Hello,

We supply training ranges with moving targets, and we need a radio-controlled tracked chassis to carry them. We will fit our own mast and target and sell the result as part of our range systems. We expect to take 150 a year.

The mast bolts down with four M8 screws on a 100 mm circle. Mast and target weigh 20 kg, with their centre up to 500 mm above the deck. Without them the chassis should weigh no more than 65 kg and stay within 800 mm long, 800 mm wide and 300 mm high, so that two people can load it into a van.

It works outdoors on grass, gravel and concrete, in rain and spray, but it doesn't wade. It should reach 5 km/h, turn on the spot, climb a 20 degree bank and park there, and clear 35 mm of ground. It must run for 2 hours on 24 V, which our chargers supply. It will drop off kerbs, so allow for three times the laden weight landing on one wheel. It will also be backed into posts at full push.

If the radio fails it must stop within 2 m. A stop button must work even when the electronics have hung, and a dead vehicle must be free to tow. Range staff have hand tools only. They should be able to change the battery in ten minutes and tighten the tracks without opening the hull.

Our price aim is 5,000 euros each, complete. The maker is a small sheet-metal and machining shop. There is no money for moulds or press tools, and one fitter assembles each vehicle.

Regards,
Range Systems Purchasing

The designer's answer:

**What the range asks of the drive**

A first guess of 50 kg for the chassis falls 6 short. Adding up the pieces gives about 56 kg, so I specify and calculate with 56, or 76 kg and 746 N laden. On a 20 degree bank the weight pulls back with 746 × sin 20° = 255 N. I allow a tenth of the weight for rolling drag, which on the bank is another 746 × cos 20° / 10 = 70 N.

A mould for a track is out of the question, so I buy an endless corded rubber one: 152 wide, 19 pitches of 68 mm, driven by its inner teeth. Seven pitches round the sprocket give a pitch diameter of 7 × 68 / π = 151.5 mm. The bank then takes 325 / 2 × 0.0758 = 12.3 N m a side. For a turn on the spot at a friction of 0.8, the scrubbing moment is 0.8 × 746 × 0.378 / 4 = 56 N m. Over 570 mm between track centres that is 99 N a track, or 10.3 N m with drag. A bought gear motor with 15 N m rated and 30 N m peak covers both. At 200 rpm it gives 0.476 × 200 / 60 = 1.59 m/s.

Three structural loads follow. In reverse, peak torque pulls each run of a track with 30 / 0.0758 = 396 N, so an idler sees 800 N rearward. Pushing steadily against a post also gives 800 N. The kerb gives 3 × 746, about 2,200 N, on any one wheel.

**Two motors in a narrow hull**

In-line motors are the cheap choice. Each would take 72 mm of coupling space, 49 of gearhead and 156 of adapter and motor: 277 mm, or 554 for the pair. Even at the full 800 mm width, two 152 mm tracks leave less than 500 for the hull. I use right-angle gearheads with the motors lying lengthwise, side by side. Each side takes 72 + 49 + 60 = 181 mm, so the pair fits between walls 386 apart with 24 mm to spare.

The gearhead shouldn't carry the kerb load. A 20 mm C45 shaft runs in two 6204 bearings in a turned aluminium housing, and a jaw coupling rated 21 N m, 42 peak, joins it to the gearhead. The sprocket's middle overhangs the outer bearing's middle by 43 mm. That bends the shaft to 2,200 × 43 / 785 = 120 MPa and loads the outer bearing with 2,200 × 82 / 39 = 4.6 kN, below its static rating of about 6.5 kN. A turned bell, piloted on the housing's spigot, keeps gearhead and shaft in line. A lip seal on a hardened ring keeps the mud out.

**Hull: a tub that works and a shell that covers**

A moulded hull would need a tool. A single closed steel box would make the fitter install motors and wiring through the deck openings. I split the job. A welded tub carries every load: 2 mm floor and ends, 4 mm S355 side walls, and four square cross tubes. A painted 1.5 mm shell lifts off from above. The sheet parts are laser cut, and where they bend, they bend on straight lines with inner radii of one thickness.

The mast's screws pass the deck into a 4 mm steel bridge on the two front cross tubes, so the shell is only clamped. A 3 g landing puts 295 N on each tube, and an emergency stop adds about 300 N to one. That tube reaches about 100 MPa at its screw holes.

A mast over the middle of the tracks would be steadier, but it would stand on the battery opening. I put it near the nose, 79 mm behind the bend, and pay for that in braking.

**Wheels, and a track that comes off in the field**

Nylon wheels turned from cast rod need no tool. Damp nylon would loosen a bearing seat, so idlers and road wheels sit on knurled aluminium hubs that hold the bearings. The sprocket is screwed to a steel hub through metal sleeves. Its pockets are milled 17 mm deep into both faces, and the 46 mm drum between them runs between the track's rows of teeth.

Sprung road wheels would ride better, but at this price and speed I use one rigid 120 mm wheel a side. Its axle is the most stressed: 2,200 × 80 mm on a 21 mm body gives 194 MPa, in S355. The idler's 28 mm body sees 82 MPa.

An endless track needs slack to go on. An eccentric with 50 mm of travel would lift the idler 25 mm halfway. I use a straight slide with 10 mm forward and 40 back, which frees 80 mm of track; I estimate that lifting the teeth over a wheel takes 60. Drawn right back, the idler still clears the road wheel by almost 8 mm. Four M8 screws clamp the slide to the wall. A hexagon key reaches them through the idler's windows, and reaches the long jack screw through a slot in the nose.

**Stopping a tall load**

Spring brakes hold 12 N m at each sprocket. Parking on 20 degrees needs 255 / 2 × 0.0758 = 9.7. Together they brake with 317 N, or 0.42 g. With the tallest target I estimate the common centre 150 mm behind the front axle and 293 above ground, so the tail lifts at 150 / 293 = 0.51 g. My tenth of the weight for drag already brings the stop to 0.52 g, so the tallest target may lift the tail even on level ground, and a descent makes it worse. In normal driving the controller slows at no more than 1.2 m/s², or 0.12 g, which keeps the tail down on the level. Down a 20 degree bank the tallest target lifts the tail at 746 × cos 20° × 0.51 = 358 N at the ground. Slowing at 1.5 m/s² would take 255 + 114 = 369 N there. 1.2 m/s² takes 255 + 91 = 346 N, which leaves only 12 N on an estimated centre, so the driver should still slow more gently. The stop button leaves no such choice: down that bank brakes and drag take 317 + 70 = 387 N. Before release the idlers must go further forward on a longer track, which is still to be found. One more pitch would move them 34 mm. With the common centre then about 180 mm behind them, the tail would stay down to 746 × cos 20° × 180 / 293 = 431 N. The model doesn't have this change yet.

The stop button's closed contact feeds the contactor coil, both brakes and both drivers' enable inputs, so no software is involved. Without radio the vehicle runs on for 0.5 s and then slows at the controller's limit: 0.8 + 1.59² / 2.4 = 1.85 m. A 6 mm key through the hatch frees each brake for towing.

**Wiring and build**

The 24 V, 20 Ah pack sits in a strapped tray under the hatch. Each driver is limited to 25 A, so with the control rail the pack gives 53 A behind a 60 A fuse. All wiring stays on the tub and no cable crosses a moving joint. The motor leads plug in on top of the electronics plate, which lifts straight out once the shell is off.

The fitter starts with the coated tub. He adds slides, axles and wheels, lowers in the gear motors, and pushes each bearing cartridge through the wall into its coupling. Sprockets, rear controls, electronics, battery and bridge follow, then the shell, the tracks, and last the two covers. Routine service goes through the hatch and the rear cover.

**Against the customer's list**

- Size: met, at 727 long over the rear rail, 722 wide over the tracks and 269 high over the hatch screws, aerial folded.
- Mass: about 56 kg by sum; to be weighed.
- Mast: met, four M8 on 100 mm.
- Speed: met, 5.7 km/h at rated motor speed.
- Climbing and turning on the spot: met by calculation, 12.3 and 10.3 of 15 N m.
- Parking on 20 degrees: met, 9.7 of 12 N m.
- Ground clearance: met, 40.5 mm under the drain valves, which hang 7.5 below the belly.
- Two hours: I estimate 190 W on level ground, and 480 / 190 = 2.5 h; to be tested. Banks shorten it.
- Chargers: open. The pack charges at 29 V and 5 A through the rear socket; the customer has yet to be asked whether his chargers give that and suit lithium cells.
- Kerb: the axles and shafts hold on paper; welds and side walls are to be tested.
- Posts: with its ends taken as fixed, the rail's 370 mm bar sees at most 800 × 370 × 4 / 27 = 44 N m, when the post strikes a third of the way along, or 160 MPa in S235. The legs' welds and the impact are to be tested. At full speed, though, the vehicle brings 76 × 1.59² / 2 = 96 J, and a post reaches the key after pushing the bar in 15 mm. Stopping within that takes 6.4 kN on average, and the bar yields at about 1.2. Before release the rail needs a stiffer bar and a rubber buffer, both still to be sized.
- Radio loss: 1.85 m on the level; to be tested with the finished firmware. With the tallest target down a 20 degree bank that stop takes 346 of the 358 N that lift the tail. That is too close to rely on until it is tested or the idlers go forward on a longer track.
- Stop button and towing: met by layout, except that a stop with the tallest target lifts the tail. With the longer track such a stop, above all downhill, is to be tested.
- Track tightening from outside: met. Battery change in ten minutes: to be timed, since four hatch screws and two strap nuts come off.
- Rain: to be tested. The mast holes and nose slots are open, so the hull sheds water and drains but isn't sealed. The slots need rubber plugs and the mast's foot a gasket, which aren't in the model yet.
- No moulds or press tools: met.
- Price: not costed. Parts and the fitter's hours, at 150 a year, must be added up against the 5,000 euros before release.

design.py (build123d, millimetres) builds the pieces and their assembly, and ends with product, the parts list, where each made piece names the folder of its shop programs. Its other words: bodies: what moves as one, the first standing still; joins: how the copies of a body hold; joints: a tree, each at 0 in the pose drawn; stops: copies that meet at the end of a range; couples: gears, screws, belts and cables; rolls: how it runs on the floor; cables: drawn only; order: each copy with the way it comes from, and how far; show: about six seconds of the product at work; along: threaded on before the wire is fixed; carries: the load of its use; yearly: how many are made in a year; spec: the ratings, loads, sizes and flows of such a product; drives: what moves each axis; tools: tool points with their payload; tolerances: datums, sizes and fits that matter, by piece. Part 1 of 3:

FILE: design.py
"""Tracked chassis for a moving training target: welded tub under a sheet shell, two rubber tracks, skid steering."""

import math

from build123d import *


# x across, y from the nose bend toward the tail, z up from the floor.

# Stock
SKIN_T = 1.5  # shell, cheeks and covers
SHEET_T = 2  # tub, tray and electronics plate
WALL_T = 4  # side walls, payload bridge and battery strap
PLATE_T = 8  # axle plates and lugs
EDGE = 0.5  # chamfer of turned edges and lead-ins
CLEAR = {3: 3.4, 4: 4.5, 5: 5.5, 6: 6.6, 8: 9}  # clearance holes, ISO 273
CLINCH_HOLE = {3: 4.2, 4: 5.4}  # for self-clinching nuts
STUD_HOLE = 4  # for self-clinching studs M4
RIVET_NUT_HOLE = 9
RIVET_NUT_HEAD = 1.5  # also the gap between tub and shell

# Shell
HULL_W = 400
DECK_Z = 265
DECK_L = 534
NOSE_L = 105
NOSE_DROP = 86
FACE_H = 105  # upright face under the nose slope
TAIL = 34  # 45 degree slope behind the deck
TAIL_LIP = 16  # laps over the tub's rear wall
BELLY_Z = 48
GLACIS_L = 100  # the belly rises to the nose over this length
NOSE_SLOT = (8, 25)  # a hexagon key reaches the jack screws through these
NOSE_SLOT_X = 172
NOSE_SLOT_Z = 101
JACK_Z = 93
MOUNT_Y = 79  # target mount: four M8 on a circle
MOUNT_PCD = 100
SIDE_SCREWS = [(205, 140), (345, 125)]  # y, z; behind the tracks
SIDE_SLOT = (7, 15)
NOTCH_PLAY = 3  # between the cheeks and the axle plates
KNEE_Z = DECK_Z - NOSE_DROP
CHIN_Z = KNEE_Z - FACE_H
TAIL_Y = DECK_L + TAIL

# Hatch and rear cover
HATCH = (360, 230)
HATCH_Y = 283
HATCH_SCREWS = (336, 150)
HATCH_GAP = 1  # on four washers, which set its gasket's squeeze
HATCH_OPENING = (312, 194)
HATCH_GASKET_T = 1.5
HATCH_WASHER = (4.3, 12)
RIB = (15, 18)  # wide, deep; under hatch and deck, along the gasket
HATCH_RIB_L = 300
DECK_RIB_L = HULL_W - 2 * SKIN_T  # from cheek to cheek
RIB_OFF = 4  # from the edge of the opening
COVER_Y = 427
COVER_DROP = 35
COVER_GAP = 2  # on its squeezed gasket
COVER_PLAY = 1  # beside each cheek
COVER_SCREW_X = (-150, 0, 150)  # on the tail slope
COVER_SLOT = 3  # along the slope: the screws start before the cover is home
SERVICE_OPENING = (312, 70)
SERVICE_Y = 480
COVER_GASKET_T = 3
HOOK_W, HOOK_LAP, HOOK_REACH, HOOK_ANGLE = 40, 20, 10, 20  # two ramps draw the cover's front down on its gasket
HOOK_X = 90
GASKET_W = 8
OPENING_R = 10

# Track: 152 x 68 x 19, driven by its inner teeth
TRACK_W = 152
TRACK_X = 285
TRACK_PITCH = 68
TRACK_LINKS = 19
BELT_T = 8
BELT_BEVEL = 2.5  # along both outer edges
LUG_H = 15
LUG_DRAFT = 9
CLEAT_DRAFT = 15
LUG_RIM = 2.2  # land round the recess in each tread block
LUG_RECESS = 2
LUG_ROOT = 4  # tread blocks start inside the belt
LUG_FOOT = 2  # and flare into it
BAR_PAD = [(73, 22), (40, 13), (40, 5), (46, -1), (52, 5), (73, 7)]  # across, along
BAR_WEB = [(41, 11), (26, 1), (28, -4), (41, 6)]
BAR_VEE = [(8, -6), (26, 2), (29, -5), (7, -22)]  # right half
CLEAT = [(5, 1), (13, 9), (19, 3), (8, -8)]  # right half
BAR_AT = 19  # along the belt, from an inner tooth
CLEAT_AT = 37
GROOVE_AT = 47
GROOVE_COUNT = 7
GROOVE_STEP = 5
GROOVE = (46, 1.6, 1.2)  # long, wide, deep
GROOVE_X = 47
TOOTH_H = 18
TOOTH_BASE = (26, 69, 24)  # from and to across the belt, and its length
TOOTH_TIP = (29, 33, 6)

# Axles
SPROCKET_TEETH = 7
IDLER_D = 180
ROAD_WHEEL_D = 120
IDLER_Y = 66
WHEELBASE = 378
ROAD_AT = 195  # behind the idler, which clears it when drawn back
SPROCKET_D = round(SPROCKET_TEETH * TRACK_PITCH / math.pi - BELT_T, 1)
RUN_Z = LUG_H + BELT_T  # the wheels stand on the lower run
DRIVE_Y, DRIVE_Z = IDLER_Y + WHEELBASE, RUN_Z + SPROCKET_D / 2
ROAD_Y, ROAD_Z = IDLER_Y + ROAD_AT, RUN_Z + ROAD_WHEEL_D / 2
IDLER_Z = RUN_Z + IDLER_D / 2

# Tub
WALL_X = HULL_W / 2 - SKIN_T - RIVET_NUT_HEAD  # outer face of the side walls
TUB_W = 2 * (WALL_X - WALL_T)
FRONT_Y = -NOSE_L + SKIN_T + RIVET_NUT_HEAD
REAR_Y = TAIL_Y - SKIN_T - RIVET_NUT_HEAD
FLOOR_Z = BELLY_Z + SHEET_T
FRONT_TOP = 165
WALL_TOP = 222
WALL_WAIST = (190, 500, 162)  # the walls are lower from y to y, at z
WALL_GASKET = (10, 2)  # wide, thick; along the walls' top edge, it keeps the tracks' spray out
DRAIN_D = 10  # for one-way valves; the hull sheds rain but is not sealed: mast holes and nose slots are open
DRAINS = [(-150, 20), (150, 20), (-100, 540), (100, 540)]
TUBE, TUBE_T = 20, 1.5  # cross members
TUBE_SCREW_X = 60
BRIDGE_TUBE_Z = 206
BRIDGE_SPAN = 182
TRAY_TUBE_Z = 140
TRAY_TUBE_Y = (284, 544)
CROSS_MEMBERS = [(MOUNT_Y + s * BRIDGE_SPAN / 2, BRIDGE_TUBE_Z) for s in (-1, 1)] + [(y, TRAY_TUBE_Z) for y in TRAY_TUBE_Y]
BRIDGE_TOP = (150, 140)
BRIDGE_FOOT = 12  # beyond its screws
BRIDGE_Z = BRIDGE_TUBE_Z + TUBE / 2 + RIVET_NUT_HEAD
BRIDGE_H = DECK_Z - SKIN_T - BRIDGE_Z
WELD_NUT_HOLE = 10.5  # DIN 929 M8
WALL_PLAY = 0.5  # round the spigots that pass the wall
RAIL_D, RAIL_T, RAIL_R = 16, 2, 32  # tube, its wall, and its bends
RAIL_X, RAIL_Z = (TUB_W - RAIL_D) / 2, TRAY_TUBE_Z + (TUBE + RAIL_D) / 2
RAIL_Y = (527, 614)  # its ends, and its bar

# Bearings: bore, outside, width, outside of the inner ring
B6204 = (20, 47, 14, 28.6)
B6202 = (15, 35, 11, 21.4)
RING_EDGE = 0.6

# Drive; lengths along the axle count outward from the wall's outer face
SPIGOT_D, SPIGOT_L = 62, 12
SPIGOT_PLAY = 0.04
HOUSING_FLANGE = (88, 10)
HOUSING_D, HOUSING_L = 60, 65
HOUSING_PCD = 76
HOUSING_LAND = 35  # the shoulder between outer bearing and seal
SEAL = (25, 40, 7)  # DIN 3760; it is pressed in, and drawn, from outside
SEAL_AT = HOUSING_L - EDGE
BORE_CLIP = (49.5, 1.85, 1.75)  # DIN 472 47: groove, its width, ring
CLIP_FORMS = {42.5: (6.7, 4.7, 5.6, 2.5), 57: (7.4, 5.8, 6.3, 2.5)}  # DIN 471, by groove: lug, band, gap, plier hole
BEARING_AT = (-1, 38)
END_PLAY = 0.2
BORE_CLIP_AT = BEARING_AT[0] - END_PLAY - BORE_CLIP[2]
SEAT_D = B6204[0] + 0.01  # the inner rings are pressed on: the middle of k6
COLLAR_D = 25
SEAL_RING_AT, SEAL_RING_L = BEARING_AT[1] + B6204[2], 17  # hardened inner ring IR 20 x 25 x 17
HUB_AT, HUB_L, HUB_D = SEAL_RING_AT + SEAL_RING_L, 34, 32
HUB_FLANGE = (76, 9)
HUB_PCD = 56
HUB_PLAY = 0.1  # in the sprocket's bore
HUB_KEY = (6, 25, 3.5, 2.8)  # DIN 6885: width, length, depth in shaft and hub
HUB_KEY_AT = HUB_AT + HUB_L / 2
SHAFT_END = HUB_AT + HUB_L - 1  # short of the hub's face: the end screw clamps hub, seal ring and bearing against the collar
END_THREAD, END_CENTRE = 20, 9  # M8 in the shaft's end
FIT_PLAY = 0.02  # of shafts in keyed bores
STUB_D, STUB_AT = 16, -5  # the shaft's end in the coupling
STUB_KEY = (5, 20, 3, 2.3)
COUPLING_D, COUPLING_HUB, COUPLING_GAP = 40, (32, 25), 16  # jaw coupling, size 19: over the jaws, each hub's diameter and length, between the hubs
COUPLING_FLANGE, JAW_L = 7, 14
SPIDER = (18, 8, 15)  # core, width of its six arms, thickness
COUPLING_ENDS = (STUB_AT - 2 * COUPLING_HUB[1] - COUPLING_GAP, STUB_AT)
COUPLING_KEY_AT = (COUPLING_ENDS[0] + COUPLING_HUB[1] / 2, COUPLING_ENDS[1] - COUPLING_HUB[1] / 2)
BELL_D, BELL_END = 69, 8
BELL_FLANGE = (88, 14)
BELL_FLATS = 74  # the flange stands clear of the weld between floor and wall
BELL_WINDOW = 10  # for the inner set screw's key
GEAR_AT = -76  # the gearhead's face
GEAR_PILOT, GEAR_PCD = (40, 3), 52  # 60 frame gearhead
GEAR_FRAME, GEAR_L, GEAR_SHAFT_L = 60, 49, 30
ADAPTER_L, MOTOR_L = 16, 140
ELBOW_AT = -GEAR_L - GEAR_FRAME / 2  # the motor's axis, from the gearhead's face
RELEASE_AT = (178, 0, ELBOW_AT)  # the brake's hand release, in the motor's tail: a hexagon key reaches it through the hatch
RELEASE_D, RELEASE_HEAD, RELEASE_KEY = 10, (14, 3), 6
SPROCKET_W = 80
SPROCKET_RECESS = 84
SPROCKET_WEB = 20
SLEEVE = (6.4, 12)  # the screws clamp through these, and not through the nylon
SLEEVE_HOLE = 11.9  # they are pressed in
POCKET_R, POCKET_AT = 12, 64  # the round root lets a tooth's tip swing in and out: radius, and its centre
BACKLASH = 0.8  # beside a tooth, at the pocket's mouth

# Idlers and road wheels
WHEEL_W = 46  # between the track's rows of teeth
WHEEL_AT = TRACK_X - WALL_X - WHEEL_W / 2
WHEEL_EDGE = 2
IDLER_HUB = dict(bearing=B6204, outside=60, clip=(57, 2.15, 2))  # DIN 471 60
ROAD_HUB = dict(bearing=B6202, outside=45, clip=(42.5, 1.85, 1.75))  # DIN 471 45
NYLON_PRESS = 0.1  # on the hub, before its knurl is raised
RING_PRESS = 0.02  # of the outer rings: the middle of N7
SHOULDER = 3  # behind the outer rings, and behind the nylon
WHEEL_CLIP_AT = WHEEL_W / 2 + 0.5  # room for damp nylon to swell
WHEEL_HUB_END = 31
IDLER_WINDOWS = (6, 76, 152, 10, 8)  # count, inner and outer diameter, spoke, corner; a hexagon key reaches the clamp screws through them
TWIN_GROOVE = (10, 96)  # width, root diameter
IDLER_AXLE = dict(bearing=B6204, body=28, spigot=20, into=PLATE_T - 1, thread=16, pitch=2, end=157)
ROAD_AXLE = dict(bearing=B6202, body=21, spigot=16, into=PLATE_T + WALL_T - 1, thread=12, pitch=1.75, end=131)
AXLE_PLAY = 0.15  # of a spigot in its plate
SEAT_PLAY = 0.02  # the standing inner rings slide on
IDLER_WASHER, ROAD_WASHER = (17, 28, 2.5), (13, 20, 2)  # ISO 7092: they bear on the inner rings alone
SEAT_END = WHEEL_AT + WHEEL_W - 1.5  # the washer clamps the inner rings before it meets the seat; it is centred on the thread's run-out
SPACER_WALL = 2.5
SPACER_PLAY = 0.2
ROAD_PLATE, ROAD_SCREWS = (72, 60), (48, 36)
PLATE_R = 8

# Tension slides
TAKE_UP, LET_OFF = 10, 40  # travel forward and back
SLIDE_PLATE = (50, 80, 104)  # ahead of the axle, behind it, high; it covers the wall's slots while the track is tight
SLIDE_FORK = (42, 56)  # between its two tails
SLIDE_SCREWS = (46, 80)
SLIDE_BLOCK = (62, 96, 30)
JACK_OFF = TUB_W / 2 - NOSE_SLOT_X  # from the wall's inner face
JACK_DROP = IDLER_Z - JACK_Z
BLOCK_R = 4
JACK_L, JACK_PITCH, JACK_THREAD = 180, 1.25, 20  # M8, and its thread in the block
JACK_HEAD = 8.5  # the screw's head is captive between the lug and the shell's nose, whose slot is narrower
JACK_Y = -NOSE_L + SKIN_T + JACK_HEAD  # front face of the lug
JACK_WINDOW = (15, 32)
TENSION_LUG = (32, 32)
LUG_TAB = (3, 16)
TAB_PLAY = 0.2

# Battery
BATTERY = (250, 60, 135)
BATTERY_Y = 220
BATTERY_PLAY = 2.7  # all round, taken up by foam liners
BATTERY_HANDLE, HANDLE_Y = (120, 15, 16, 1.5), -20  # the pack's webbing loop: long, wide, high, thick
TRAY_LIP = 25
TRAY_STUD = (140, 20)  # two, across the corners
STRAP_W = 20
STRAP_HOLE = 7  # the coarse series: the studs are welded
STUD_X = 144
STRAP_FOOT = 10  # beyond the studs
PAD_T, PAD_SQUEEZE = 10, 3
LINER_L, LINER_T = 100, 3
BATTERY_Z = FLOOR_Z + SHEET_T
BATTERY_TOP = BATTERY_Z + BATTERY[2]
BATTERY_PLUGS = {"main": ((-70, 20), (22, 11, 24)), "charge": ((40, 20), (11, 6, 16))}  # place on the pack's top, size
SOCKET_H, PLUG_GRIP = 8, 0.04
CLIP_Y = (310, 505)  # the charge lead runs along the floor
BRAKE_CLIP_Y = 415  # the brake leads run along the electronics plate
CLIP_OFF = 10  # from the lead to its clip's stud
CLIP_LEGS, CLIP_AXIS = 2.6, 3.2  # heights of its legs and of the lead
STUD_FLANGE = 1

# Electrics
E_PLATE = (370, 244)  # it ends ahead of the rear controls, so that it lifts straight out
E_PLATE_LAP = 12  # beyond its screws
E_PLATE_Y = TRAY_TUBE_Y[0] - E_PLATE_LAP + E_PLATE[1] / 2
E_EAR_W = 50  # two ears reach the rear cross member
E_PLATE_Z = TRAY_TUBE_Z + TUBE / 2 + RIVET_NUT_HEAD
E_TOP = E_PLATE_Z + SHEET_T
DRIVER, DRIVER_SCREWS = (80, 143, 35), (50, 133)
DRIVER_X, DRIVER_Y = 100, 372
DRIVER_PORTS = {"phases": ((33, 0, 18), (14, 36)), "supply": ((-33, 0, 18), (14, 26)), "hall": ((18, 0, 42), (7, 16)), "control": ((-14, 0, 42), (7, 16))}  # top, size
DRIVER_POLE = 6
FUSE_Y, FUSE_SCREWS, FUSE_H, FUSE_POLES = 310, 70, 24, (-17, 17)
FUSE_TAP = (22, 17)  # outlet of the control fuse
CONTACTOR_Y, CONTACTOR_SCREWS, CONTACTOR_H, CONTACTOR_POLES = 356, 60, 58, (-11, 11)
COIL_AT, COIL_POLES = 16, (-6, 6)
BLOCK_Y, BLOCK_SCREWS, BLOCK_H, BLOCK_ROW, BLOCK_POLES = 414, 60, 24, 9, (-18, -6, 6, 18)
FOOT_T = 3  # of the bought units on the plate
RECEIVER_AT, RECEIVER_SCREWS, RECEIVER_H, RECEIVER_PORT = (-125, 475), 56, 18, 14
BOARD, BOARD_SCREWS = (110, 66, 1.6), (102, 58)
BOARD_Y = 481
BOARD_HOLE = 3.2
BOARD_PLUGS = {"left brake": (-34, -27), "supply": (-12, -27), "contactor": (12, -27), "right brake": (34, -27), "left driver": (-49, 0), "right driver": (49, 0),
               "key": (-34, 27), "receiver": (-17, 27), "gauge": (0, 27), "stop": (34, 27)}
PLUG_PITCH = 2.5  # JST XH
GROMMET_X, GROMMET_Y = 165, 318
GROMMET_NECK = 23  # the grommets slide in from the edge, with their cables
PANEL_Z = 188
PANEL = {"aerial": (-165, 208, 6.5), "key": (-110, PANEL_Z, 22.3), "gauge": (0, PANEL_Z, 28.3), "stop": (115, PANEL_Z, 22.3), "charge": (0, 100, 16.2)}  # x, z, hole
KEY_NOTCH = (3.2, 13)  # width, and its end from the hole's centre
MOTOR_GLANDS = {"power": (90, 18), "brake": (125, 13), "hall": (160, 13)}  # from the axle, diameter
GLAND_H = 18
SWITCH_ENTRIES = {"key": (16, 37), "stop": (13, 39)}  # where the wires end: from the axis, behind the panel
GAUGE_D, GAUGE_DEPTH = 28, 22
AERIAL_DEPTH, SMA_D, SMA_L = 12, 6.35, 9
AERIAL_D, AERIAL_L, AERIAL_OFF, AERIAL_PIN = 12, 190, 24, 7  # the whip swivels on its base, this far behind the panel
AERIAL_KNUCKLE = 14
AERIAL_SEAT = AERIAL_OFF - AERIAL_KNUCKLE / 2
BEND_RATIO = 3.5  # a cable's bend radius, in diameters
GROMMET_WAYS = {"power": (-3.5, 3), "hall": (-2, -5.5), "brake": (6, 0)}  # side by side in the bore: outward, back

# Standard parts
CAP_HEADS = {5: (8.5, 5, 4), 6: (10, 6, 5), 8: (13, 8, 6)}  # ISO 4762: diameter, height, key
BUTTON_HEADS = {3: (5.7, 1.65, 2), 4: (7.6, 2.2, 2.5), 6: (10.5, 3.3, 4)}  # ISO 7380
NUTS = {4: (7, 3.2, 5), 6: (10, 5.2, 7), 12: (18, 10.8, 14.4), 16: (24, 14.8, 19.6)}  # flats, hexagon, height with the nylon ring
CLINCH_NUTS = {3: (6.3, 1.5), 4: (7.9, 2)}
WASHER_T, END_WASHER_T = 1.6, 4

# Catalogue units
EMERGENCY_STOP_D = 22  # threaded body in the hole
EMERGENCY_STOP_COLLAR = 29.5  # collar diameter
EMERGENCY_STOP_COLLAR_H = 11  # collar height
EMERGENCY_STOP_HEAD = 40  # mushroom head diameter
EMERGENCY_STOP_HEAD_H = 19  # head height
EMERGENCY_STOP_RISE = 39  # head's top above the panel, without a key
EMERGENCY_STOP_TRAVEL = 5  # travel to the latch
EMERGENCY_STOP_KEY_D = 0  # lock barrel in the head, 0 for twist release
EMERGENCY_STOP_PANEL = 2  # panel thickness that it is drawn for
EMERGENCY_STOP_MAX_PANEL = 5  # thickest panel
EMERGENCY_STOP_NUT = 29  # fixing ring diameter
EMERGENCY_STOP_NUT_H = 6  # fixing ring height
EMERGENCY_STOP_DEEP = 47  # depth behind the panel's front, without solder tabs
EMERGENCY_STOP_BLOCK_W = 10  # width of one contact block
EMERGENCY_STOP_BLOCK_L = 38  # length of the contact blocks
EMERGENCY_STOP_BLOCKS = 1  # contact blocks side by side
EMERGENCY_STOP_SCREW = 5.5  # head of a terminal screw, turned from behind (0: solder tabs)
EMERGENCY_STOP_TERM_W = 0  # solder tab's width (0: screw terminals)
EMERGENCY_STOP_TERM_T = 0  # solder tab's thickness
EMERGENCY_STOP_TERM_L = 0  # solder tab's length
KEY_SELECTOR_SWITCH_BEZEL = 30  # bezel diameter
KEY_SELECTOR_SWITCH_RIM = 9  # bezel height above the panel
KEY_SELECTOR_SWITCH_FACE = 19  # diameter of the turning part in the bezel
KEY_SELECTOR_SWITCH_TALL = 42  # highest point above the panel
KEY_SELECTOR_SWITCH_DRAWN = 45
KEY_SELECTOR_SWITCH_PANEL = 2  # panel thickness that the nut is drawn for
KEY_SELECTOR_SWITCH_BLOCKS = 1  # contact blocks, side by side
KEY_SELECTOR_SWITCH_DEPTH = 45  # depth behind the panel's front, without wires
CIRCULAR_GX_RING = 2  # pins on the circle
CIRCULAR_GX_MID = 0  # pins in the middle, 0 or 1
CIRCULAR_GX_PC = 7.6  # pins' circle
CIRCULAR_GX_PIND = 2  # pin diameter
CIRCULAR_GX_THREAD = 16  # thread, pitch 1 mm
CIRCULAR_GX_FRONT = 11.5  # from the panel's back to the front end
CIRCULAR_GX_FLANGE = 19  # flange diameter
CIRCULAR_GX_FT = 2.5  # flange thickness
CIRCULAR_GX_REAR = 16  # diameter behind the flange
CIRCULAR_GX_BACK = 7.5  # from the panel's back to the insert's end
CIRCULAR_GX_CUP = 4.5  # length of the solder cups
CIRCULAR_GX_L = 23.5  # length overall
CIRCULAR_GX_INSIDE = 13.2  # bore for the plug
CIRCULAR_GX_NUT = 18  # nut across flats
CIRCULAR_GX_NUTT = 2  # nut thickness
HEXAGON_STANDOFF_M = 3  # thread, major diameter
HEXAGON_STANDOFF_L = 10  # length
HEXAGON_STANDOFF_AF = 5.5  # width across flats
HEXAGON_STANDOFF_DEPTH = 5.0  # thread depth from each end; half of L where it runs right through
RUBBER_GROMMET_HOLE = 25  # hole in the panel
RUBBER_GROMMET_T = 2  # panel thickness
RUBBER_GROMMET_BORE = 19  # bore, for the cable
RUBBER_GROMMET_OD = 31  # flange diameter
RUBBER_GROMMET_F = 2  # flange thickness, each side
RUBBER_GROMMET_H = 6  # height over all
RUBBER_GROMMET_SKIN = 0  # skin that closes the bore at the outer face, 0 if open
BOARD_Z = E_TOP + HEXAGON_STANDOFF_L

UP = (Align.CENTER, Align.CENTER, Align.MIN)
DOWN = (Align.CENTER, Align.CENTER, Align.MAX)
SIDES = {"left": -1, "right": 1}  # for someone who faces the nose

SHELL_LINE = [(-NOSE_L, CHIN_Z), (-NOSE_L, KNEE_Z), (0, DECK_Z), (DECK_L, DECK_Z), (TAIL_Y, DECK_Z - TAIL), (TAIL_Y, DECK_Z - TAIL - TAIL_LIP)]
TUB_LINE = [(REAR_Y, WALL_TOP), (REAR_Y, BELLY_Z), (GLACIS_L - NOSE_L, BELLY_Z), (FRONT_Y, CHIN_Z), (FRONT_Y, FRONT_TOP)]
WALL_LINE = [(FRONT_Y + (WALL_TOP - FRONT_TOP) * NOSE_L / NOSE_DROP, WALL_TOP), (WALL_WAIST[0], WALL_TOP), (WALL_WAIST[0] + WALL_TOP - WALL_WAIST[2], WALL_WAIST[2]),
             (WALL_WAIST[1] - WALL_TOP + WALL_WAIST[2], WALL_WAIST[2]), (WALL_WAIST[1], WALL_TOP)]  # corners of the side walls' top edge
TAIL_SLOPE = Plane(origin=(0, DECK_L + TAIL / 2, DECK_Z - TAIL / 2), x_dir=(1, 0, 0), z_dir=(0, 1, 1))


def corners(size):
    """The four corners of a centred rectangle."""
    return [(i * size[0] / 2, j * size[1] / 2) for i in (-1, 1) for j in (-1, 1)]


def circle_of(diameter, count, start=0):
    """Evenly spaced points on a circle."""
    return [(diameter / 2 * math.cos(a), diameter / 2 * math.sin(a)) for a in (math.radians(start + k * 360 / count) for k in range(count))]


E_PLATE_SCREWS = [(s * TUBE_SCREW_X, y) for y in TRAY_TUBE_Y for s in (-1, 1)]
UNIT_SCREWS = [(s * DRIVER_X + x, DRIVER_Y + y) for s in (-1, 1) for x, y in corners(DRIVER_SCREWS)] + [
    (x + s * span / 2, y) for x, y, span in ((0, FUSE_Y, FUSE_SCREWS), (0, CONTACTOR_Y, CONTACTOR_SCREWS), (0, BLOCK_Y, BLOCK_SCREWS), (*RECEIVER_AT, RECEIVER_SCREWS)) for s in (-1, 1)]
STANDOFFS = [(x, BOARD_Y + y) for x, y in corners(BOARD_SCREWS)]
TRAY_STUDS = [(s * TRAY_STUD[0], -s * TRAY_STUD[1]) for s in (-1, 1)]
GROMMETS = [(s * GROMMET_X, GROMMET_Y) for s in (-1, 1)]
BRAKE_STUDS = [(s * (GROMMET_X + GROMMET_WAYS["brake"][0] - CLIP_OFF), BRAKE_CLIP_Y) for s in (-1, 1)]


def beside(line, distance):
    """The polyline that runs at a distance on the right of another."""
    ways = [(Vector(b) - Vector(a)).normalized() for a, b in zip(line, line[1:])]
    normals = [Vector(w.Y, -w.X) for w in ways]
    mitres = [(a + b) / (1 + a.dot(b)) for a, b in zip(normals[:1] + normals, normals + normals[-1:])]
    return [tuple(Vector(p) + m * distance)[:2] for p, m in zip(line, mitres)]


def outline(points, radii=None):
    """A polygon; radii maps corners to their fillets."""
    with BuildSketch(mode=Mode.PRIVATE) as shape:
        with BuildLine():
            Polyline(*points, close=True)
        make_face()
        for point, radius in (radii or {}).items():
            fillet(shape.vertices().sort_by_distance((*point, 0))[0], radius)
    return shape.sketch


def bent(line, thickness):
    """Section of a sheet that lies on the right of a line, bent with an inner radius of one thickness."""
    other, radii = beside(line, thickness), {}
    for a, b, c, twin in zip(line, line[1:], line[2:], other[1:]):
        left = (Vector(b) - Vector(a)).cross(Vector(c) - Vector(b)).Z > 0
        radii[b], radii[twin] = (thickness, 2 * thickness) if left else (2 * thickness, thickness)
    return outline(line + other[::-1], radii)


def turned(profile):
    """Half section through the z axis, from (diameter, z) or (diameter, z, chamfer)."""
    with BuildSketch(Plane.XZ, mode=Mode.PRIVATE) as section:
        add(outline([(p[0] / 2, p[1]) for p in profile]))
        for d, z, size in (p for p in profile if len(p) == 3):
            chamfer(section.vertices().sort_by_distance((d / 2, z, 0))[0], size)
    return section.sketch


# ---------------------------------------------------------------- shell and covers

def make_shell():
    with BuildPart() as shell:
        with BuildSketch(Plane.YZ):
            add(bent(SHELL_LINE, SKIN_T))
        extrude(amount=HULL_W / 2, both=True)
        with BuildSketch(Plane.XY.offset(DECK_Z)):
            with Locations((0, MOUNT_Y)), PolarLocations(MOUNT_PCD / 2, 4):
                Circle(CLEAR[8] / 2)
            with Locations((0, HATCH_Y)):
                RectangleRounded(*HATCH_OPENING, OPENING_R)
                with Locations(*corners(HATCH_SCREWS)):
                    Circle(CLINCH_HOLE[3] / 2)
            with Locations((0, SERVICE_Y)):
                RectangleRounded(*SERVICE_OPENING, OPENING_R)
        extrude(amount=-SKIN_T, mode=Mode.SUBTRACT)
        with BuildSketch(Plane.XZ.offset(NOSE_L)):
            with Locations((-NOSE_SLOT_X, NOSE_SLOT_Z), (NOSE_SLOT_X, NOSE_SLOT_Z)):
                SlotOverall(NOSE_SLOT[1], NOSE_SLOT[0], rotation=90)
        extrude(amount=-SKIN_T, mode=Mode.SUBTRACT)
        with BuildSketch(TAIL_SLOPE):
            with Locations(*[(x, 0) for x in COVER_SCREW_X]):
                Circle(CLINCH_HOLE[4] / 2)
        extrude(amount=-SKIN_T, mode=Mode.SUBTRACT)
    return shell.part


def make_cheek():
    """Lies flat: its x is the hull's y, its y the height. The notches let the shell lift off past the axles."""
    inside = beside(SHELL_LINE, SKIN_T)
    with BuildPart() as cheek:
        with BuildSketch():
            add(outline(inside[:-1] + [(TAIL_Y - SKIN_T, BELLY_Z), (GLACIS_L - NOSE_L, BELLY_Z)], {p: SKIN_T for p in inside[1:-1]}))
            front, rear = IDLER_Y - TAKE_UP - SLIDE_PLATE[0], IDLER_Y + LET_OFF + SLIDE_PLATE[1]
            for y, z, (long, high) in (((front + rear) / 2, IDLER_Z, (rear - front, SLIDE_PLATE[2])), (ROAD_Y, ROAD_Z, ROAD_PLATE)):
                with Locations((y, 0)):
                    RectangleRounded(long + 2 * NOTCH_PLAY, 2 * (z + NOTCH_PLAY) + high, PLATE_R, mode=Mode.SUBTRACT)
            with Locations((DRIVE_Y, 0)):
                SlotCenterToCenter(2 * DRIVE_Z, HOUSING_FLANGE[0] + 2 * NOTCH_PLAY, rotation=90, mode=Mode.SUBTRACT)
            with Locations(*SIDE_SCREWS):
                SlotOverall(SIDE_SLOT[1], SIDE_SLOT[0], rotation=90, mode=Mode.SUBTRACT)
        extrude(amount=SKIN_T)
    return cheek.part


def make_hatch():
    with BuildPart() as hatch:
        with BuildSketch():
            RectangleRounded(*HATCH, SKIN_T)
            with Locations(*corners(HATCH_SCREWS)):
                Circle(CLEAR[3] / 2, mode=Mode.SUBTRACT)
        extrude(amount=SKIN_T)
    return hatch.part


def make_hatch_gasket():
    with BuildPart() as gasket:
        with BuildSketch():
            RectangleRounded(HATCH[0] - 2 * SKIN_T, HATCH[1] - 2 * SKIN_T, SKIN_T)
            RectangleRounded(*HATCH_OPENING, OPENING_R, mode=Mode.SUBTRACT)
            with Locations(*corners(HATCH_SCREWS)):
                Circle(HATCH_WASHER[1] / 2, mode=Mode.SUBTRACT)
        extrude(amount=HATCH_GASKET_T)
    return gasket.part


def stiffener(long):
    """An angle that hangs under z = 0, with its web at y = 0."""
    wide, deep = RIB
    with BuildPart() as rib:
        with BuildSketch(Plane.YZ):
            add(bent([(0, -deep), (0, 0), (wide, 0)], SKIN_T))
        extrude(amount=long / 2, both=True)
    return rib.part


def make_rib():
    return stiffener(HATCH_RIB_L)


def make_deck_rib():
    return stiffener(DECK_RIB_L)


def make_rear_cover():
    """Its slope seats on the shell's tail; the side flanges hang outside the cheeks."""
    top = DECK_Z + COVER_GAP + SKIN_T
    foot = top - COVER_DROP
    under = [(DECK_L + DECK_Z - foot, foot), (DECK_L - COVER_GAP, top - SKIN_T), (COVER_Y, top - SKIN_T)]
    flat = HULL_W / 2 + COVER_PLAY - SKIN_T  # half the width between the side bends
    side = flat + 2 * SKIN_T
    bend_end = DECK_L - COVER_GAP - SKIN_T * math.tan(math.radians(22.5))
    neck = top - 2 * SKIN_T
    with BuildPart() as cover:
        with BuildSketch(Plane.XZ.offset(-COVER_Y)):
            add(bent([(-side, foot), (-side, top), (side, top), (side, foot)], SKIN_T))
        extrude(amount=COVER_Y - bend_end)
        with BuildSketch(Plane.YZ):
            add(outline([(COVER_Y, neck), (COVER_Y + neck - foot, foot), (COVER_Y, foot)]))
        extrude(amount=side, both=True, mode=Mode.SUBTRACT)
        with BuildSketch(Plane.YZ.offset(-side), Plane.YZ.offset(side - SKIN_T)):
            add(outline([(bend_end, neck), (bend_end, foot), (under[0][0] + SKIN_T, foot), (under[0][0] + SKIN_T + foot - neck, neck)]))
        extrude(amount=SKIN_T, dir=(1, 0, 0))
        with BuildSketch(Plane.YZ):
            add(bent(under, SKIN_T))
        extrude(amount=flat, both=True)
        with BuildSketch(TAIL_SLOPE):
            with Locations(*[(x, 0) for x in COVER_SCREW_X]):
                SlotCenterToCenter(COVER_SLOT, CLEAR[4], rotation=90)
        extrude(amount=SKIN_T, mode=Mode.SUBTRACT)
    return cover.part


def make_cover_hook():
    """Hangs under the rear cover, z = 0; its ramp bears on the lower edge of the deck's opening, at y = 0."""
    drop, slope = COVER_GAP + SKIN_T, math.tan(math.radians(HOOK_ANGLE))
    with BuildPart() as hook:
        with BuildSketch(Plane.YZ):
            add(bent([(-HOOK_REACH, -drop - HOOK_REACH * slope), (drop / slope, 0), (drop / slope + HOOK_LAP, 0)], SKIN_T))
        extrude(amount=HOOK_W / 2, both=True)
    return hook.part


def make_cover_gasket():
    with BuildPart() as gasket:
        with BuildSketch():
            RectangleRounded(*(v + 2 * GASKET_W for v in SERVICE_OPENING), OPENING_R + GASKET_W)
            RectangleRounded(*SERVICE_OPENING, OPENING_R, mode=Mode.SUBTRACT)
        extrude(amount=COVER_GASKET_T)
    return gasket.part


# ---------------------------------------------------------------- track

def on_belt(distance):
    """The place in the middle of the belt at a distance from the sprocket's top: y runs with the upper run toward the tail, z outward."""
    rear, front = (SPROCKET_D + BELT_T) / 2, (IDLER_D + BELT_T) / 2
    fall = 2 * math.atan((IDLER_Z - DRIVE_Z) / WHEELBASE)
    legs = [(DRIVE_Y, DRIVE_Z, rear, fall, math.pi), (IDLER_Y, IDLER_Z, front, math.pi, 2 * math.pi + fall)]
    length = 2 * WHEELBASE + sum(r * (end - start) for _, _, r, start, end in legs)
    left = (distance * length / (TRACK_LINKS * TRACK_PITCH) - rear * fall) % length
    for y, z, r, start, end in legs:
        arc = r * (end - start)
        if left <= arc + WHEELBASE:
            turn = start + min(left, arc) / r
            return Location((0, y, z), (-math.degrees(turn), 0, 0)) * Pos(0, max(left - arc, 0), r)
        left -= arc + WHEELBASE


def tread_block(tops, recessed, draft):
    """Tread that stands on the belt, z = 0 in the belt's middle; tops are its outlines on the ground."""
    crown = Plane.XY.offset(BELT_T / 2 + LUG_H)
    with BuildPart(mode=Mode.PRIVATE) as block:
        for top in tops:
            with BuildSketch(crown):
                add(outline(top))
            extrude(amount=-LUG_H - LUG_ROOT, taper=-draft)
        for top in recessed:
            with BuildSketch(crown.offset(-LUG_H - EDGE), mode=Mode.PRIVATE) as foot:
                add(outline(top))
                offset(amount=LUG_H * math.tan(math.radians(draft)) + LUG_FOOT, kind=Kind.INTERSECTION)
            extrude(foot.sketch, amount=2 * LUG_FOOT, taper=40)
            extrude(foot.sketch, amount=EDGE - LUG_ROOT)
        for top in recessed:
            with BuildSketch(crown):
                add(outline(top))
                offset(amount=-LUG_RIM, kind=Kind.INTERSECTION)
            extrude(amount=-LUG_RECESS, mode=Mode.SUBTRACT)
        Box(TRACK_W, 2 * TRACK_PITCH, 2 * TRACK_PITCH, mode=Mode.INTERSECT)
    return block.part


def make_track():
    flipped = lambda points: [(-x, y) for x, y in reversed(points)]
    blocks = [BAR_PAD, flipped(BAR_PAD), BAR_VEE + flipped(BAR_VEE)]
    bar = tread_block(blocks + [BAR_WEB, flipped(BAR_WEB)], blocks, LUG_DRAFT)
    cleat = tread_block([CLEAT + flipped(CLEAT)], [CLEAT + flipped(CLEAT)], CLEAT_DRAFT)
    with BuildPart(mode=Mode.PRIVATE) as teeth:
        for (start, end, long), depth in ((TOOTH_BASE, BELT_T / 2 - EDGE), (TOOTH_TIP, BELT_T / 2 + TOOTH_H)):
            with BuildSketch(Plane.XY.offset(-depth)), Locations(((start + end) / 2, 0)):
                Rectangle(end - start, long)
        loft(ruled=True)
        mirror(about=Plane.YZ)
    links = [(k + 0.5) * TRACK_PITCH for k in range(TRACK_LINKS)]  # a tooth lies under the sprocket
    with BuildPart() as track:
        with BuildSketch(Plane.YZ):
            for grown, mode in ((BELT_T, Mode.ADD), (0, Mode.SUBTRACT)):
                add(belt_loop(grown), mode=mode)
        extrude(amount=TRACK_W / 2, both=True)
        chamfer([edge for side in track.faces().filter_by(Plane.YZ) for edge in side.outer_wire().edges()], BELT_BEVEL)
        with Locations(*[on_belt(s + GROOVE_AT + k * GROOVE_STEP) for s in links for k in range(GROOVE_COUNT)]):
            with Locations((-GROOVE_X, 0, BELT_T / 2), (GROOVE_X, 0, BELT_T / 2)):
                Box(GROOVE[0], GROOVE[1], 2 * GROOVE[2], mode=Mode.SUBTRACT)
        for shape, at in ((teeth.part, 0), (bar, BAR_AT), (cleat, CLEAT_AT)):
            with Locations(*[on_belt(s + at) for s in links]):
                add(shape)
        split(bisect_by=Plane.XY)  # the bars that roll onto the floor are pressed flat
    return track.part


def belt_loop(grown):
    """The line round idler and sprocket, at a distance from their rims."""
    fall = 2 * math.atan((IDLER_Z - DRIVE_Z) / WHEELBASE)
    rim = lambda y, z, d, turn: (y + (d / 2 + grown) * math.sin(turn), z + (d / 2 + grown) * math.cos(turn))
    rear = [rim(DRIVE_Y, DRIVE_Z, SPROCKET_D, turn) for turn in (fall, math.pi / 2, math.pi)]
    front = [rim(IDLER_Y, IDLER_Z, IDLER_D, turn) for turn in (math.pi, -math.pi / 2, fall)]
    with BuildSketch(mode=Mode.PRIVATE) as loop:
        with BuildLine():
            ThreePointArc(*rear)
            Line(rear[-1], front[0])
            ThreePointArc(*front)
            Line(front[-1], rear[0])
        make_face()
    return loop.sketch


# ---------------------------------------------------------------- tub

def make_tub():
    """Front wall, glacis, floor and rear wall in one strip."""
    with BuildPart() as tub:
        with BuildSketch(Plane.YZ):
            add(bent(TUB_LINE, SHEET_T))
        extrude(amount=TUB_W / 2, both=True)
        with BuildSketch(Plane.XZ.offset(-FRONT_Y)), Locations((-NOSE_SLOT_X, NOSE_SLOT_Z), (NOSE_SLOT_X, NOSE_SLOT_Z)):
            SlotOverall(JACK_WINDOW[1], JACK_WINDOW[0], rotation=90)
        extrude(amount=-SHEET_T, mode=Mode.SUBTRACT)
        with BuildSketch(Plane.XZ.offset(-REAR_Y)):
            for x, z, hole in PANEL.values():
                with Locations((x, z)):
                    Circle(hole / 2)
            with Locations(PANEL["key"][:2]):
                Rectangle(KEY_NOTCH[1], KEY_NOTCH[0], align=(Align.MIN, Align.CENTER))
            with Locations((-TUB_W / 2, RAIL_Z), (TUB_W / 2, RAIL_Z)):
                SlotCenterToCenter(RAIL_D, RAIL_D + TAB_PLAY)
        extrude(amount=SHEET_T, mode=Mode.SUBTRACT)
        with BuildSketch(Plane.XY.offset(BELLY_Z)):
            with Locations(*DRAINS):
                Circle(DRAIN_D / 2)
            with Locations(*[(CLIP_OFF, y) for y in CLIP_Y], *[(x, BATTERY_Y + y) for x, y in TRAY_STUDS]):
                Circle(STUD_HOLE / 2)
        extrude(amount=SHEET_T, mode=Mode.SUBTRACT)
    return tub.part


def make_side_wall():
    """Lies flat like the cheek, and serves both sides."""
    with BuildPart() as wall:
        with BuildSketch():
            add(outline(TUB_LINE + WALL_LINE, {**{p: 2 * SHEET_T for p in TUB_LINE[1:-1]}, **{p: OPENING_R for p in WALL_LINE}}))
            with Locations((DRIVE_Y, DRIVE_Z)):
                Circle((SPIGOT_D + WALL_PLAY) / 2, mode=Mode.SUBTRACT)
                with Locations(*circle_of(HOUSING_PCD, 4, 45)):
                    Circle(CLEAR[6] / 2, mode=Mode.SUBTRACT)
            with Locations((ROAD_Y, ROAD_Z)):
                Circle((ROAD_AXLE["spigot"] + WALL_PLAY) / 2, mode=Mode.SUBTRACT)
                with Locations(*corners(ROAD_SCREWS)):
                    Circle(CLEAR[8] / 2, mode=Mode.SUBTRACT)
            with Locations((IDLER_Y + (LET_OFF - TAKE_UP) / 2, IDLER_Z)), GridLocations(0, SLIDE_SCREWS[1], 1, 2):
                SlotOverall(SLIDE_SCREWS[0] + TAKE_UP + LET_OFF + 8, CLEAR[8], mode=Mode.SUBTRACT)  # its ends stop the M8 screws
            with Locations((JACK_Y + PLATE_T / 2, JACK_Z)):
                Rectangle(PLATE_T + TAB_PLAY, LUG_TAB[1] + TAB_PLAY, mode=Mode.SUBTRACT)
            with Locations(*SIDE_SCREWS):
                Circle(RIVET_NUT_HOLE / 2, mode=Mode.SUBTRACT)
        extrude(amount=WALL_T)
    return wall.part


def make_wall_gasket():
    """Lies flat like the wall, along its top edge; the cheek squeezes it."""
    wide, thick = WALL_GASKET
    edge = [(FRONT_Y + wide, FRONT_TOP + wide * NOSE_DROP / NOSE_L), *WALL_LINE, (REAR_Y, WALL_TOP)]
    with BuildPart() as gasket:
        with BuildSketch():
            upper, lower = beside(edge, 1), beside(edge, 1 + wide)
            add(outline(upper + lower[::-1], {p: OPENING_R for p in upper[1:-1] + lower[1:-1]}))
        extrude(amount=thick)
    return gasket.part


def make_rear_rail():
    """Bumper for the rear controls, handle and tow bar. Its legs lie on the last cross member, along the side walls."""
    start, bar = RAIL_Y
    with BuildPart() as rail:
        with BuildLine() as way:
            FilletPolyline((-RAIL_X, start), (-RAIL_X, bar), (RAIL_X, bar), (RAIL_X, start), radius=RAIL_R)
        with BuildSketch(Plane.XZ.offset(-start)), Locations((-RAIL_X, 0)):
            Circle(RAIL_D / 2)
            Circle(RAIL_D / 2 - RAIL_T, mode=Mode.SUBTRACT)
        sweep(path=way.line)
    return rail.part


def make_cross_member():
    with BuildPart() as member:
        with BuildSketch(Plane.YZ):
            RectangleRounded(TUBE, TUBE, 2 * TUBE_T)
            RectangleRounded(TUBE - 2 * TUBE_T, TUBE - 2 * TUBE_T, TUBE_T, mode=Mode.SUBTRACT)
        extrude(amount=TUB_W / 2, both=True)
        with Locations((-TUBE_SCREW_X, 0, TUBE / 2), (TUBE_SCREW_X, 0, TUBE / 2)):
            Hole(RIVET_NUT_HOLE / 2, TUBE / 2)
    return member.part


def make_tension_lug():
    """Stands on the wall at x = 0; its tab sits in the wall."""
    with BuildPart() as lug:
        with BuildSketch() as flat:
            Rectangle(*TENSION_LUG, align=(Align.MIN, Align.CENTER))
            fillet(flat.vertices().group_by(Axis.X)[-1], PLATE_R)
            Rectangle(*LUG_TAB, align=(Align.MAX, Align.CENTER))
            with Locations((JACK_OFF, 0)):
                Circle(CLEAR[8] / 2, mode=Mode.SUBTRACT)
        extrude(amount=PLATE_T)
    return lug.part


def make_payload_bridge():
    """A hat on the two front cross members, close under the deck; it takes the mast's four screws."""
    half, end, high = BRIDGE_TOP[1] / 2, BRIDGE_SPAN / 2 + BRIDGE_FOOT, BRIDGE_H
    with BuildPart() as bridge:
        with BuildSketch(Plane.YZ):
            add(bent([(-end, WALL_T), (-half, WALL_T), (-half, high), (half, high), (half, WALL_T), (end, WALL_T)], WALL_T))
        extrude(amount=BRIDGE_TOP[0] / 2, both=True)
        with Locations((0, 0, high)):
            with PolarLocations(MOUNT_PCD / 2, 4):
                Hole(WELD_NUT_HOLE / 2, WALL_T)
        with Locations((0, 0, WALL_T)), Locations(*corners((2 * TUBE_SCREW_X, BRIDGE_SPAN))):
            Hole(CLEAR[6] / 2, WALL_T)
    return bridge.part


def make_battery_tray():
    half = BATTERY[1] / 2 + BATTERY_PLAY + SHEET_T
    with BuildPart() as tray:
        with BuildSketch(Plane.YZ):
            add(bent([(half, TRAY_LIP), (half, 0), (-half, 0), (-half, TRAY_LIP)], SHEET_T))
        extrude(amount=STUD_X + STRAP_FOOT, both=True)
        with Locations((-STUD_X, 0, SHEET_T), (STUD_X, 0, SHEET_T)):
            Hole(CLEAR[8] / 2, SHEET_T)  # clears the stud's flange
        with Locations(*[(x, y, SHEET_T) for x, y in TRAY_STUDS]):
            Hole(CLEAR[5] / 2, SHEET_T)  # wide on the M4 studs, as the welded ones place the tray
    return tray.part


def make_battery_strap():
    half, end, high = BATTERY[0] / 2 + BATTERY_PLAY + WALL_T, STUD_X + STRAP_FOOT, BATTERY[2] + PAD_T - PAD_SQUEEZE + WALL_T
    with BuildPart() as strap:
        with BuildSketch(Plane.XZ):
            add(bent([(-end, WALL_T), (-half, WALL_T), (-half, high), (half, high), (half, WALL_T), (end, WALL_T)], WALL_T))
        extrude(amount=STRAP_W / 2, both=True)
        with Locations((-STUD_X, 0, WALL_T), (STUD_X, 0, WALL_T)):
            Hole(STRAP_HOLE / 2, WALL_T)
    return strap.part


def foam_strip(long, thickness):
    with BuildPart() as strip:
        with BuildSketch():
            RectangleRounded(long, STRAP_W, SHEET_T)
        extrude(amount=thickness)
    return strip.part


def make_battery_pad():
    return foam_strip(BATTERY[0] - STRAP_W, PAD_T)


def make_battery_liner():
    return foam_strip(LINER_L, LINER_T)


def make_electronics_plate():
    with BuildPart() as plate:
        with BuildSketch() as flat:
            Rectangle(*E_PLATE)
            with GridLocations(2 * TUBE_SCREW_X, 0, 2, 1):
                Rectangle(E_EAR_W, TRAY_TUBE_Y[1] + E_PLATE_LAP - E_PLATE_Y, align=(Align.CENTER, Align.MIN))
            fillet(flat.vertices(), PLATE_R)
            for spots, hole in ((E_PLATE_SCREWS, CLEAR[6]), (UNIT_SCREWS, CLINCH_HOLE[4]), (STANDOFFS, CLEAR[3]), (GROMMETS, RUBBER_GROMMET_HOLE), (BRAKE_STUDS, STUD_HOLE)):
                with Locations(*[(x, y - E_PLATE_Y) for x, y in spots]):
                    Circle(hole / 2, mode=Mode.SUBTRACT)
            with Locations((0, GROMMET_Y - E_PLATE_Y)), GridLocations(E_PLATE[0], 0, 2, 1):
                Rectangle(E_PLATE[0] - 2 * GROMMET_X, GROMMET_NECK, mode=Mode.SUBTRACT)
        extrude(amount=SHEET_T)
    return plate.part


def make_control_board():
    """Steering mixer, 5 V supply, precharge, and the switches for contactor and brakes."""
    with BuildPart() as board:
        with BuildSketch():
            Rectangle(*BOARD[:2])
            with Locations(*corners(BOARD_SCREWS)):
                Circle(BOARD_HOLE / 2, mode=Mode.SUBTRACT)
        extrude(amount=BOARD[2])
    return board.part


# ---------------------------------------------------------------- drive
# z runs outward along the axle from the wall's outer face; x points up, through the keys.

HOUSING_PROFILE = [
    (B6204[1], -SPIGOT_L, EDGE), (SPIGOT_D - SPIGOT_PLAY, -SPIGOT_L, EDGE), (SPIGOT_D - SPIGOT_PLAY, 0), (HOUSING_FLANGE[0], 0, EDGE), (*HOUSING_FLANGE, EDGE),
    (HOUSING_D, HOUSING_FLANGE[1]), (HOUSING_D, HOUSING_L, 2 * EDGE), (SEAL[1], HOUSING_L, EDGE), (SEAL[1], SEAL_AT - SEAL[2]), (HOUSING_LAND, SEAL_AT - SEAL[2]),
    (HOUSING_LAND, SEAL_RING_AT), (B6204[1], SEAL_RING_AT)]
BELL_PROFILE = [
    (GEAR_PILOT[0] + SPIGOT_PLAY, GEAR_AT, EDGE), (BELL_D, GEAR_AT, EDGE), (BELL_D, -WALL_T - BELL_FLANGE[1]), (BELL_FLANGE[0], -WALL_T - BELL_FLANGE[1], EDGE),
    (BELL_FLANGE[0], -WALL_T, EDGE), (SPIGOT_D, -WALL_T, EDGE), (SPIGOT_D, GEAR_AT + BELL_END), (GEAR_PILOT[0] + SPIGOT_PLAY, GEAR_AT + BELL_END)]
SHAFT_PROFILE = [
    (0, STUB_AT - COUPLING_HUB[1]), (STUB_D - FIT_PLAY, STUB_AT - COUPLING_HUB[1], EDGE), (STUB_D - FIT_PLAY, STUB_AT), (SEAT_D, STUB_AT, EDGE), (SEAT_D, BEARING_AT[0] + B6204[2]),
    (COLLAR_D, BEARING_AT[0] + B6204[2]), (COLLAR_D, BEARING_AT[1]), (SEAT_D, BEARING_AT[1]), (SEAT_D, SEAL_RING_AT - 1), (B6204[0] - FIT_PLAY, SEAL_RING_AT),
    (B6204[0] - FIT_PLAY, SHAFT_END, EDGE), (0, SHAFT_END)]
HUB_PROFILE = [
    (B6204[0], HUB_AT, EDGE), (HUB_FLANGE[0], HUB_AT, EDGE), (HUB_FLANGE[0], HUB_AT + HUB_FLANGE[1], EDGE), (HUB_D - HUB_PLAY, HUB_AT + HUB_FLANGE[1]),
    (HUB_D - HUB_PLAY, HUB_AT + HUB_L, EDGE), (B6204[0], HUB_AT + HUB_L, EDGE)]
SPROCKET_PROFILE = [
    (HUB_D, -SPROCKET_WEB / 2, 2 * EDGE), (SPROCKET_RECESS, -SPROCKET_WEB / 2), (SPROCKET_RECESS, -SPROCKET_W / 2, EDGE), (SPROCKET_D, -SPROCKET_W / 2, WHEEL_EDGE),
    (SPROCKET_D, SPROCKET_W / 2, WHEEL_EDGE), (SPROCKET_RECESS, SPROCKET_W / 2, EDGE), (SPROCKET_RECESS, SPROCKET_WEB / 2), (HUB_D, SPROCKET_WEB / 2, 2 * EDGE)]


def groove(inner, outer, start, width):
    return turned([(inner, start), (outer, start), (outer, start + width), (inner, start + width)])

def keyseat(key, shaft_d, at):
    """The closed keyway of a parallel key, DIN 6885 A."""
    with BuildPart(mode=Mode.PRIVATE) as seat:
        with BuildSketch(Plane.YZ.offset(shaft_d / 2 - key[2])), Locations((0, at)):
            SlotOverall(key[1], key[0], rotation=90)
        extrude(amount=key[0])
    return seat.part


def make_bearing_housing():
    with BuildPart() as housing:
        revolve(turned(HOUSING_PROFILE), Axis.Z)
        revolve(groove(HOUSING_LAND, BORE_CLIP[0], BORE_CLIP_AT, BORE_CLIP[1]), Axis.Z, mode=Mode.SUBTRACT)
        with Locations((0, 0, HOUSING_FLANGE[1])), Locations(*circle_of(HOUSING_PCD, 4, 45)):
            Hole(CLEAR[6] / 2, HOUSING_FLANGE[1])
    return housing.part


def make_motor_bell():
    """Holds the gearhead in line with the shaft: one end is piloted on the housing's spigot, the other takes the gearhead's pilot."""
    with BuildPart() as bell:
        revolve(turned(BELL_PROFILE), Axis.Z)
        Box(BELL_FLATS, BELL_FLATS, -GEAR_AT, align=DOWN, mode=Mode.INTERSECT)
        with Locations((0, 0, -WALL_T)), Locations(*circle_of(HOUSING_PCD, 4, 45)):
            Hole(6 / 2, BELL_FLANGE[1])  # M6
        with Locations((0, 0, GEAR_AT + BELL_END)), Locations(*circle_of(GEAR_PCD, 4, 45)):
            Hole(CLEAR[5] / 2, BELL_END)
        with BuildSketch(Plane.YZ), Locations((0, COUPLING_KEY_AT[0])):
            Circle(BELL_WINDOW / 2)
        extrude(amount=BELL_D, mode=Mode.SUBTRACT)
    return bell.part


def make_drive_shaft():
    with BuildPart() as shaft:
        revolve(turned(SHAFT_PROFILE), Axis.Z)
        add(keyseat(HUB_KEY, B6204[0], HUB_KEY_AT), mode=Mode.SUBTRACT)
        add(keyseat(STUB_KEY, STUB_D, COUPLING_KEY_AT[1]), mode=Mode.SUBTRACT)
        with Locations((0, 0, SHAFT_END)):
            CounterSinkHole(8 / 2, END_CENTRE / 2, END_THREAD, counter_sink_angle=60)  # M8, with a centre for turning and grinding
    return shaft.part


def make_sprocket_hub():
    with BuildPart() as hub:
        revolve(turned(HUB_PROFILE), Axis.Z)
        with Locations((0, 0, HUB_AT)):
            Box(B6204[0] / 2 + HUB_KEY[3], HUB_KEY[0], HUB_L, align=(Align.MIN, Align.CENTER, Align.MIN), mode=Mode.SUBTRACT)
        with Locations((0, 0, HUB_AT + HUB_FLANGE[1])), Locations(*circle_of(HUB_PCD, 4, 45)):
            Hole(6 / 2, HUB_FLANGE[1])  # M6
    return hub.part


def sprocket_pocket():
    """Lies on +x. Its mouth follows a seated tooth's flanks, and drives the tooth near the belt."""
    slope = (TOOTH_BASE[2] - TOOTH_TIP[2]) / 2 / (TOOTH_H + EDGE)
    half = lambda x: TOOTH_TIP[2] / 2 + BACKLASH + slope * (x - SPROCKET_D / 2 + TOOTH_H)
    mouth = SPROCKET_D / 2 + POCKET_R
    with BuildSketch(mode=Mode.PRIVATE) as pocket:
        add(outline([(x, s * half(x)) for x, s in ((POCKET_AT, -1), (mouth, -1), (mouth, 1), (POCKET_AT, 1))]))
        with Locations((POCKET_AT, 0)):
            Circle(POCKET_R)
    return pocket.sketch


def make_sprocket():
    """The middle of the drum runs between the track's rows of teeth; seven pockets in each face drive them."""
    with BuildPart() as sprocket:
        revolve(turned(SPROCKET_PROFILE), Axis.Z)
        with BuildSketch(Plane.XY.offset(WHEEL_W / 2), Plane.XY.offset(-SPROCKET_W / 2)), PolarLocations(0, SPROCKET_TEETH, 180):
            add(sprocket_pocket())
        extrude(amount=(SPROCKET_W - WHEEL_W) / 2, dir=(0, 0, 1), mode=Mode.SUBTRACT)
        with Locations((0, 0, SPROCKET_WEB / 2)), Locations(*circle_of(HUB_PCD, 4, 45)):
            Hole(SLEEVE_HOLE / 2, SPROCKET_WEB)
    return sprocket.part


# ---------------------------------------------------------------- idlers, road wheels and tension slides

def axle_profile(bearing, body, spigot, into, thread, pitch, end):
    seat = bearing[0] - SEAT_PLAY
    return [(0, PLATE_T - into), (spigot - AXLE_PLAY, PLATE_T - into, EDGE), (spigot - AXLE_PLAY, PLATE_T), (body, PLATE_T), (body, WHEEL_AT), (seat, WHEEL_AT),
            (seat, SEAT_END, EDGE), (thread, SEAT_END), (thread, end, 0.75 * pitch), (0, end)]


def make_idler_axle():
    return revolved(axle_profile(**IDLER_AXLE))


def make_road_wheel_axle():
    return revolved(axle_profile(**ROAD_AXLE))


def axle_plate(shape, screws, hole, spigot):
    with BuildPart() as plate:
        with BuildSketch() as flat:
            add(shape)
            fillet(flat.vertices(), PLATE_R)
            Circle(spigot / 2, mode=Mode.SUBTRACT)
        extrude(amount=PLATE_T)
        with Locations(*corners(screws)):
            Hole(hole / 2)
    return plate.part


def make_slide_plate():
    """x points to the nose."""
    ahead, behind, high = SLIDE_PLATE
    with BuildSketch() as shape, Locations((-behind, 0)):
        Rectangle(ahead + behind, high, align=(Align.MIN, Align.CENTER))
        Rectangle(*SLIDE_FORK, align=(Align.MIN, Align.CENTER), mode=Mode.SUBTRACT)
    return axle_plate(shape.sketch, SLIDE_SCREWS, CLEAR[8], IDLER_AXLE["spigot"])


def make_road_wheel_plate():
    with BuildSketch() as shape:
        Rectangle(*ROAD_PLATE)
    return axle_plate(shape.sketch, ROAD_SCREWS, 8, ROAD_AXLE["spigot"])  # tapped M8


def make_slide_block():
    """Lies on the wall's inner face, z = 0; x points to the nose. It serves both sides: the jack screw takes the lower of its two holes."""
    with BuildPart() as block:
        with BuildSketch():
            RectangleRounded(*SLIDE_BLOCK[:2], BLOCK_R)
            with Locations(*corners(SLIDE_SCREWS)):
                Circle(8 / 2, mode=Mode.SUBTRACT)  # M8
        extrude(amount=-SLIDE_BLOCK[2])
        for d, start in ((8, SLIDE_BLOCK[0] / 2), (CLEAR[8], SLIDE_BLOCK[0] / 2 - JACK_THREAD)):  # M8, and room for the screw behind it
            with BuildSketch(Plane.YZ.offset(start)), Locations((-JACK_DROP, -JACK_OFF), (JACK_DROP, -JACK_OFF)):
                Circle(d / 2)
            extrude(amount=-SLIDE_BLOCK[0], mode=Mode.SUBTRACT)
    return block.part


def wheel_hub_profile(bearing, outside, clip):
    """The shoulders stand closer than the spacer is long, so the axle's nut doesn't load the balls."""
    seat, land, flange = bearing[1] - RING_PRESS, bearing[1] - 2 * SHOULDER, outside + 2 * SHOULDER
    back, step = -WHEEL_W / 2 - SHOULDER, WHEEL_W / 2 - bearing[2]
    return [(seat, back, EDGE), (flange, back, EDGE), (flange, -WHEEL_W / 2), (outside, -WHEEL_W / 2), (outside, WHEEL_HUB_END, 2 * EDGE), (seat, WHEEL_HUB_END, EDGE),
            (seat, step - END_PLAY), (land, step - END_PLAY), (land, -step), (seat, -step)]


def wheel_hub(sizes):
    """Holds the bearings, whose seats would grow loose in damp or warm nylon; the wheel sits on a knurl, between flange and circlip."""
    root, width, _ = sizes["clip"]
    with BuildPart() as hub:
        revolve(turned(wheel_hub_profile(**sizes)), Axis.Z)
        revolve(groove(root, IDLER_D, WHEEL_CLIP_AT, width), Axis.Z, mode=Mode.SUBTRACT)
    return hub.part


def make_idler_hub():
    return wheel_hub(IDLER_HUB)


def make_road_wheel_hub():
    return wheel_hub(ROAD_HUB)


def wheel_profile(diameter, hub):
    bore, half = hub["outside"] - NYLON_PRESS, WHEEL_W / 2
    return [(bore, -half, EDGE), (diameter, -half, WHEEL_EDGE), (diameter, half, WHEEL_EDGE), (bore, half, EDGE)]


def idler_windows():
    """The first spoke lies on +x."""
    count, inner, outer, spoke, corner = IDLER_WINDOWS
    with BuildSketch(mode=Mode.PRIVATE) as windows:
        Circle(outer / 2)
        Circle(inner / 2, mode=Mode.SUBTRACT)
        with PolarLocations(0, count):
            Rectangle(outer, spoke, align=(Align.MIN, Align.CENTER), mode=Mode.SUBTRACT)
        fillet(windows.vertices(), corner)
    return windows.sketch


def make_idler():
    with BuildPart() as idler:
        revolve(turned(wheel_profile(IDLER_D, IDLER_HUB)), Axis.Z)
        with BuildSketch():
            add(idler_windows(), rotation=180 / IDLER_WINDOWS[0])
        extrude(amount=WHEEL_W, both=True, mode=Mode.SUBTRACT)
    return idler.part


def make_road_wheel():
    """A pair of rims on one hub."""
    with BuildPart() as wheel:
        revolve(turned(wheel_profile(ROAD_WHEEL_D, ROAD_HUB)), Axis.Z)
        revolve(groove(TWIN_GROOVE[1], IDLER_D, -TWIN_GROOVE[0] / 2, TWIN_GROOVE[0]), Axis.Z, mode=Mode.SUBTRACT)
    return wheel.part


def spacer_profile(bearing):
    bore, outside, length = bearing[0] + SPACER_PLAY, bearing[0] + 2 * SPACER_WALL, WHEEL_W - 2 * bearing[2]
    return [(bore, 0, EDGE), (outside, 0), (outside, length), (bore, length, EDGE)]


def revolved(profile):
    with BuildPart() as piece:
        revolve(turned(profile), Axis.Z)
    return piece.part


def make_idler_spacer():
    return revolved(spacer_profile(B6204))


def make_road_wheel_spacer():
    return revolved(spacer_profile(B6202))
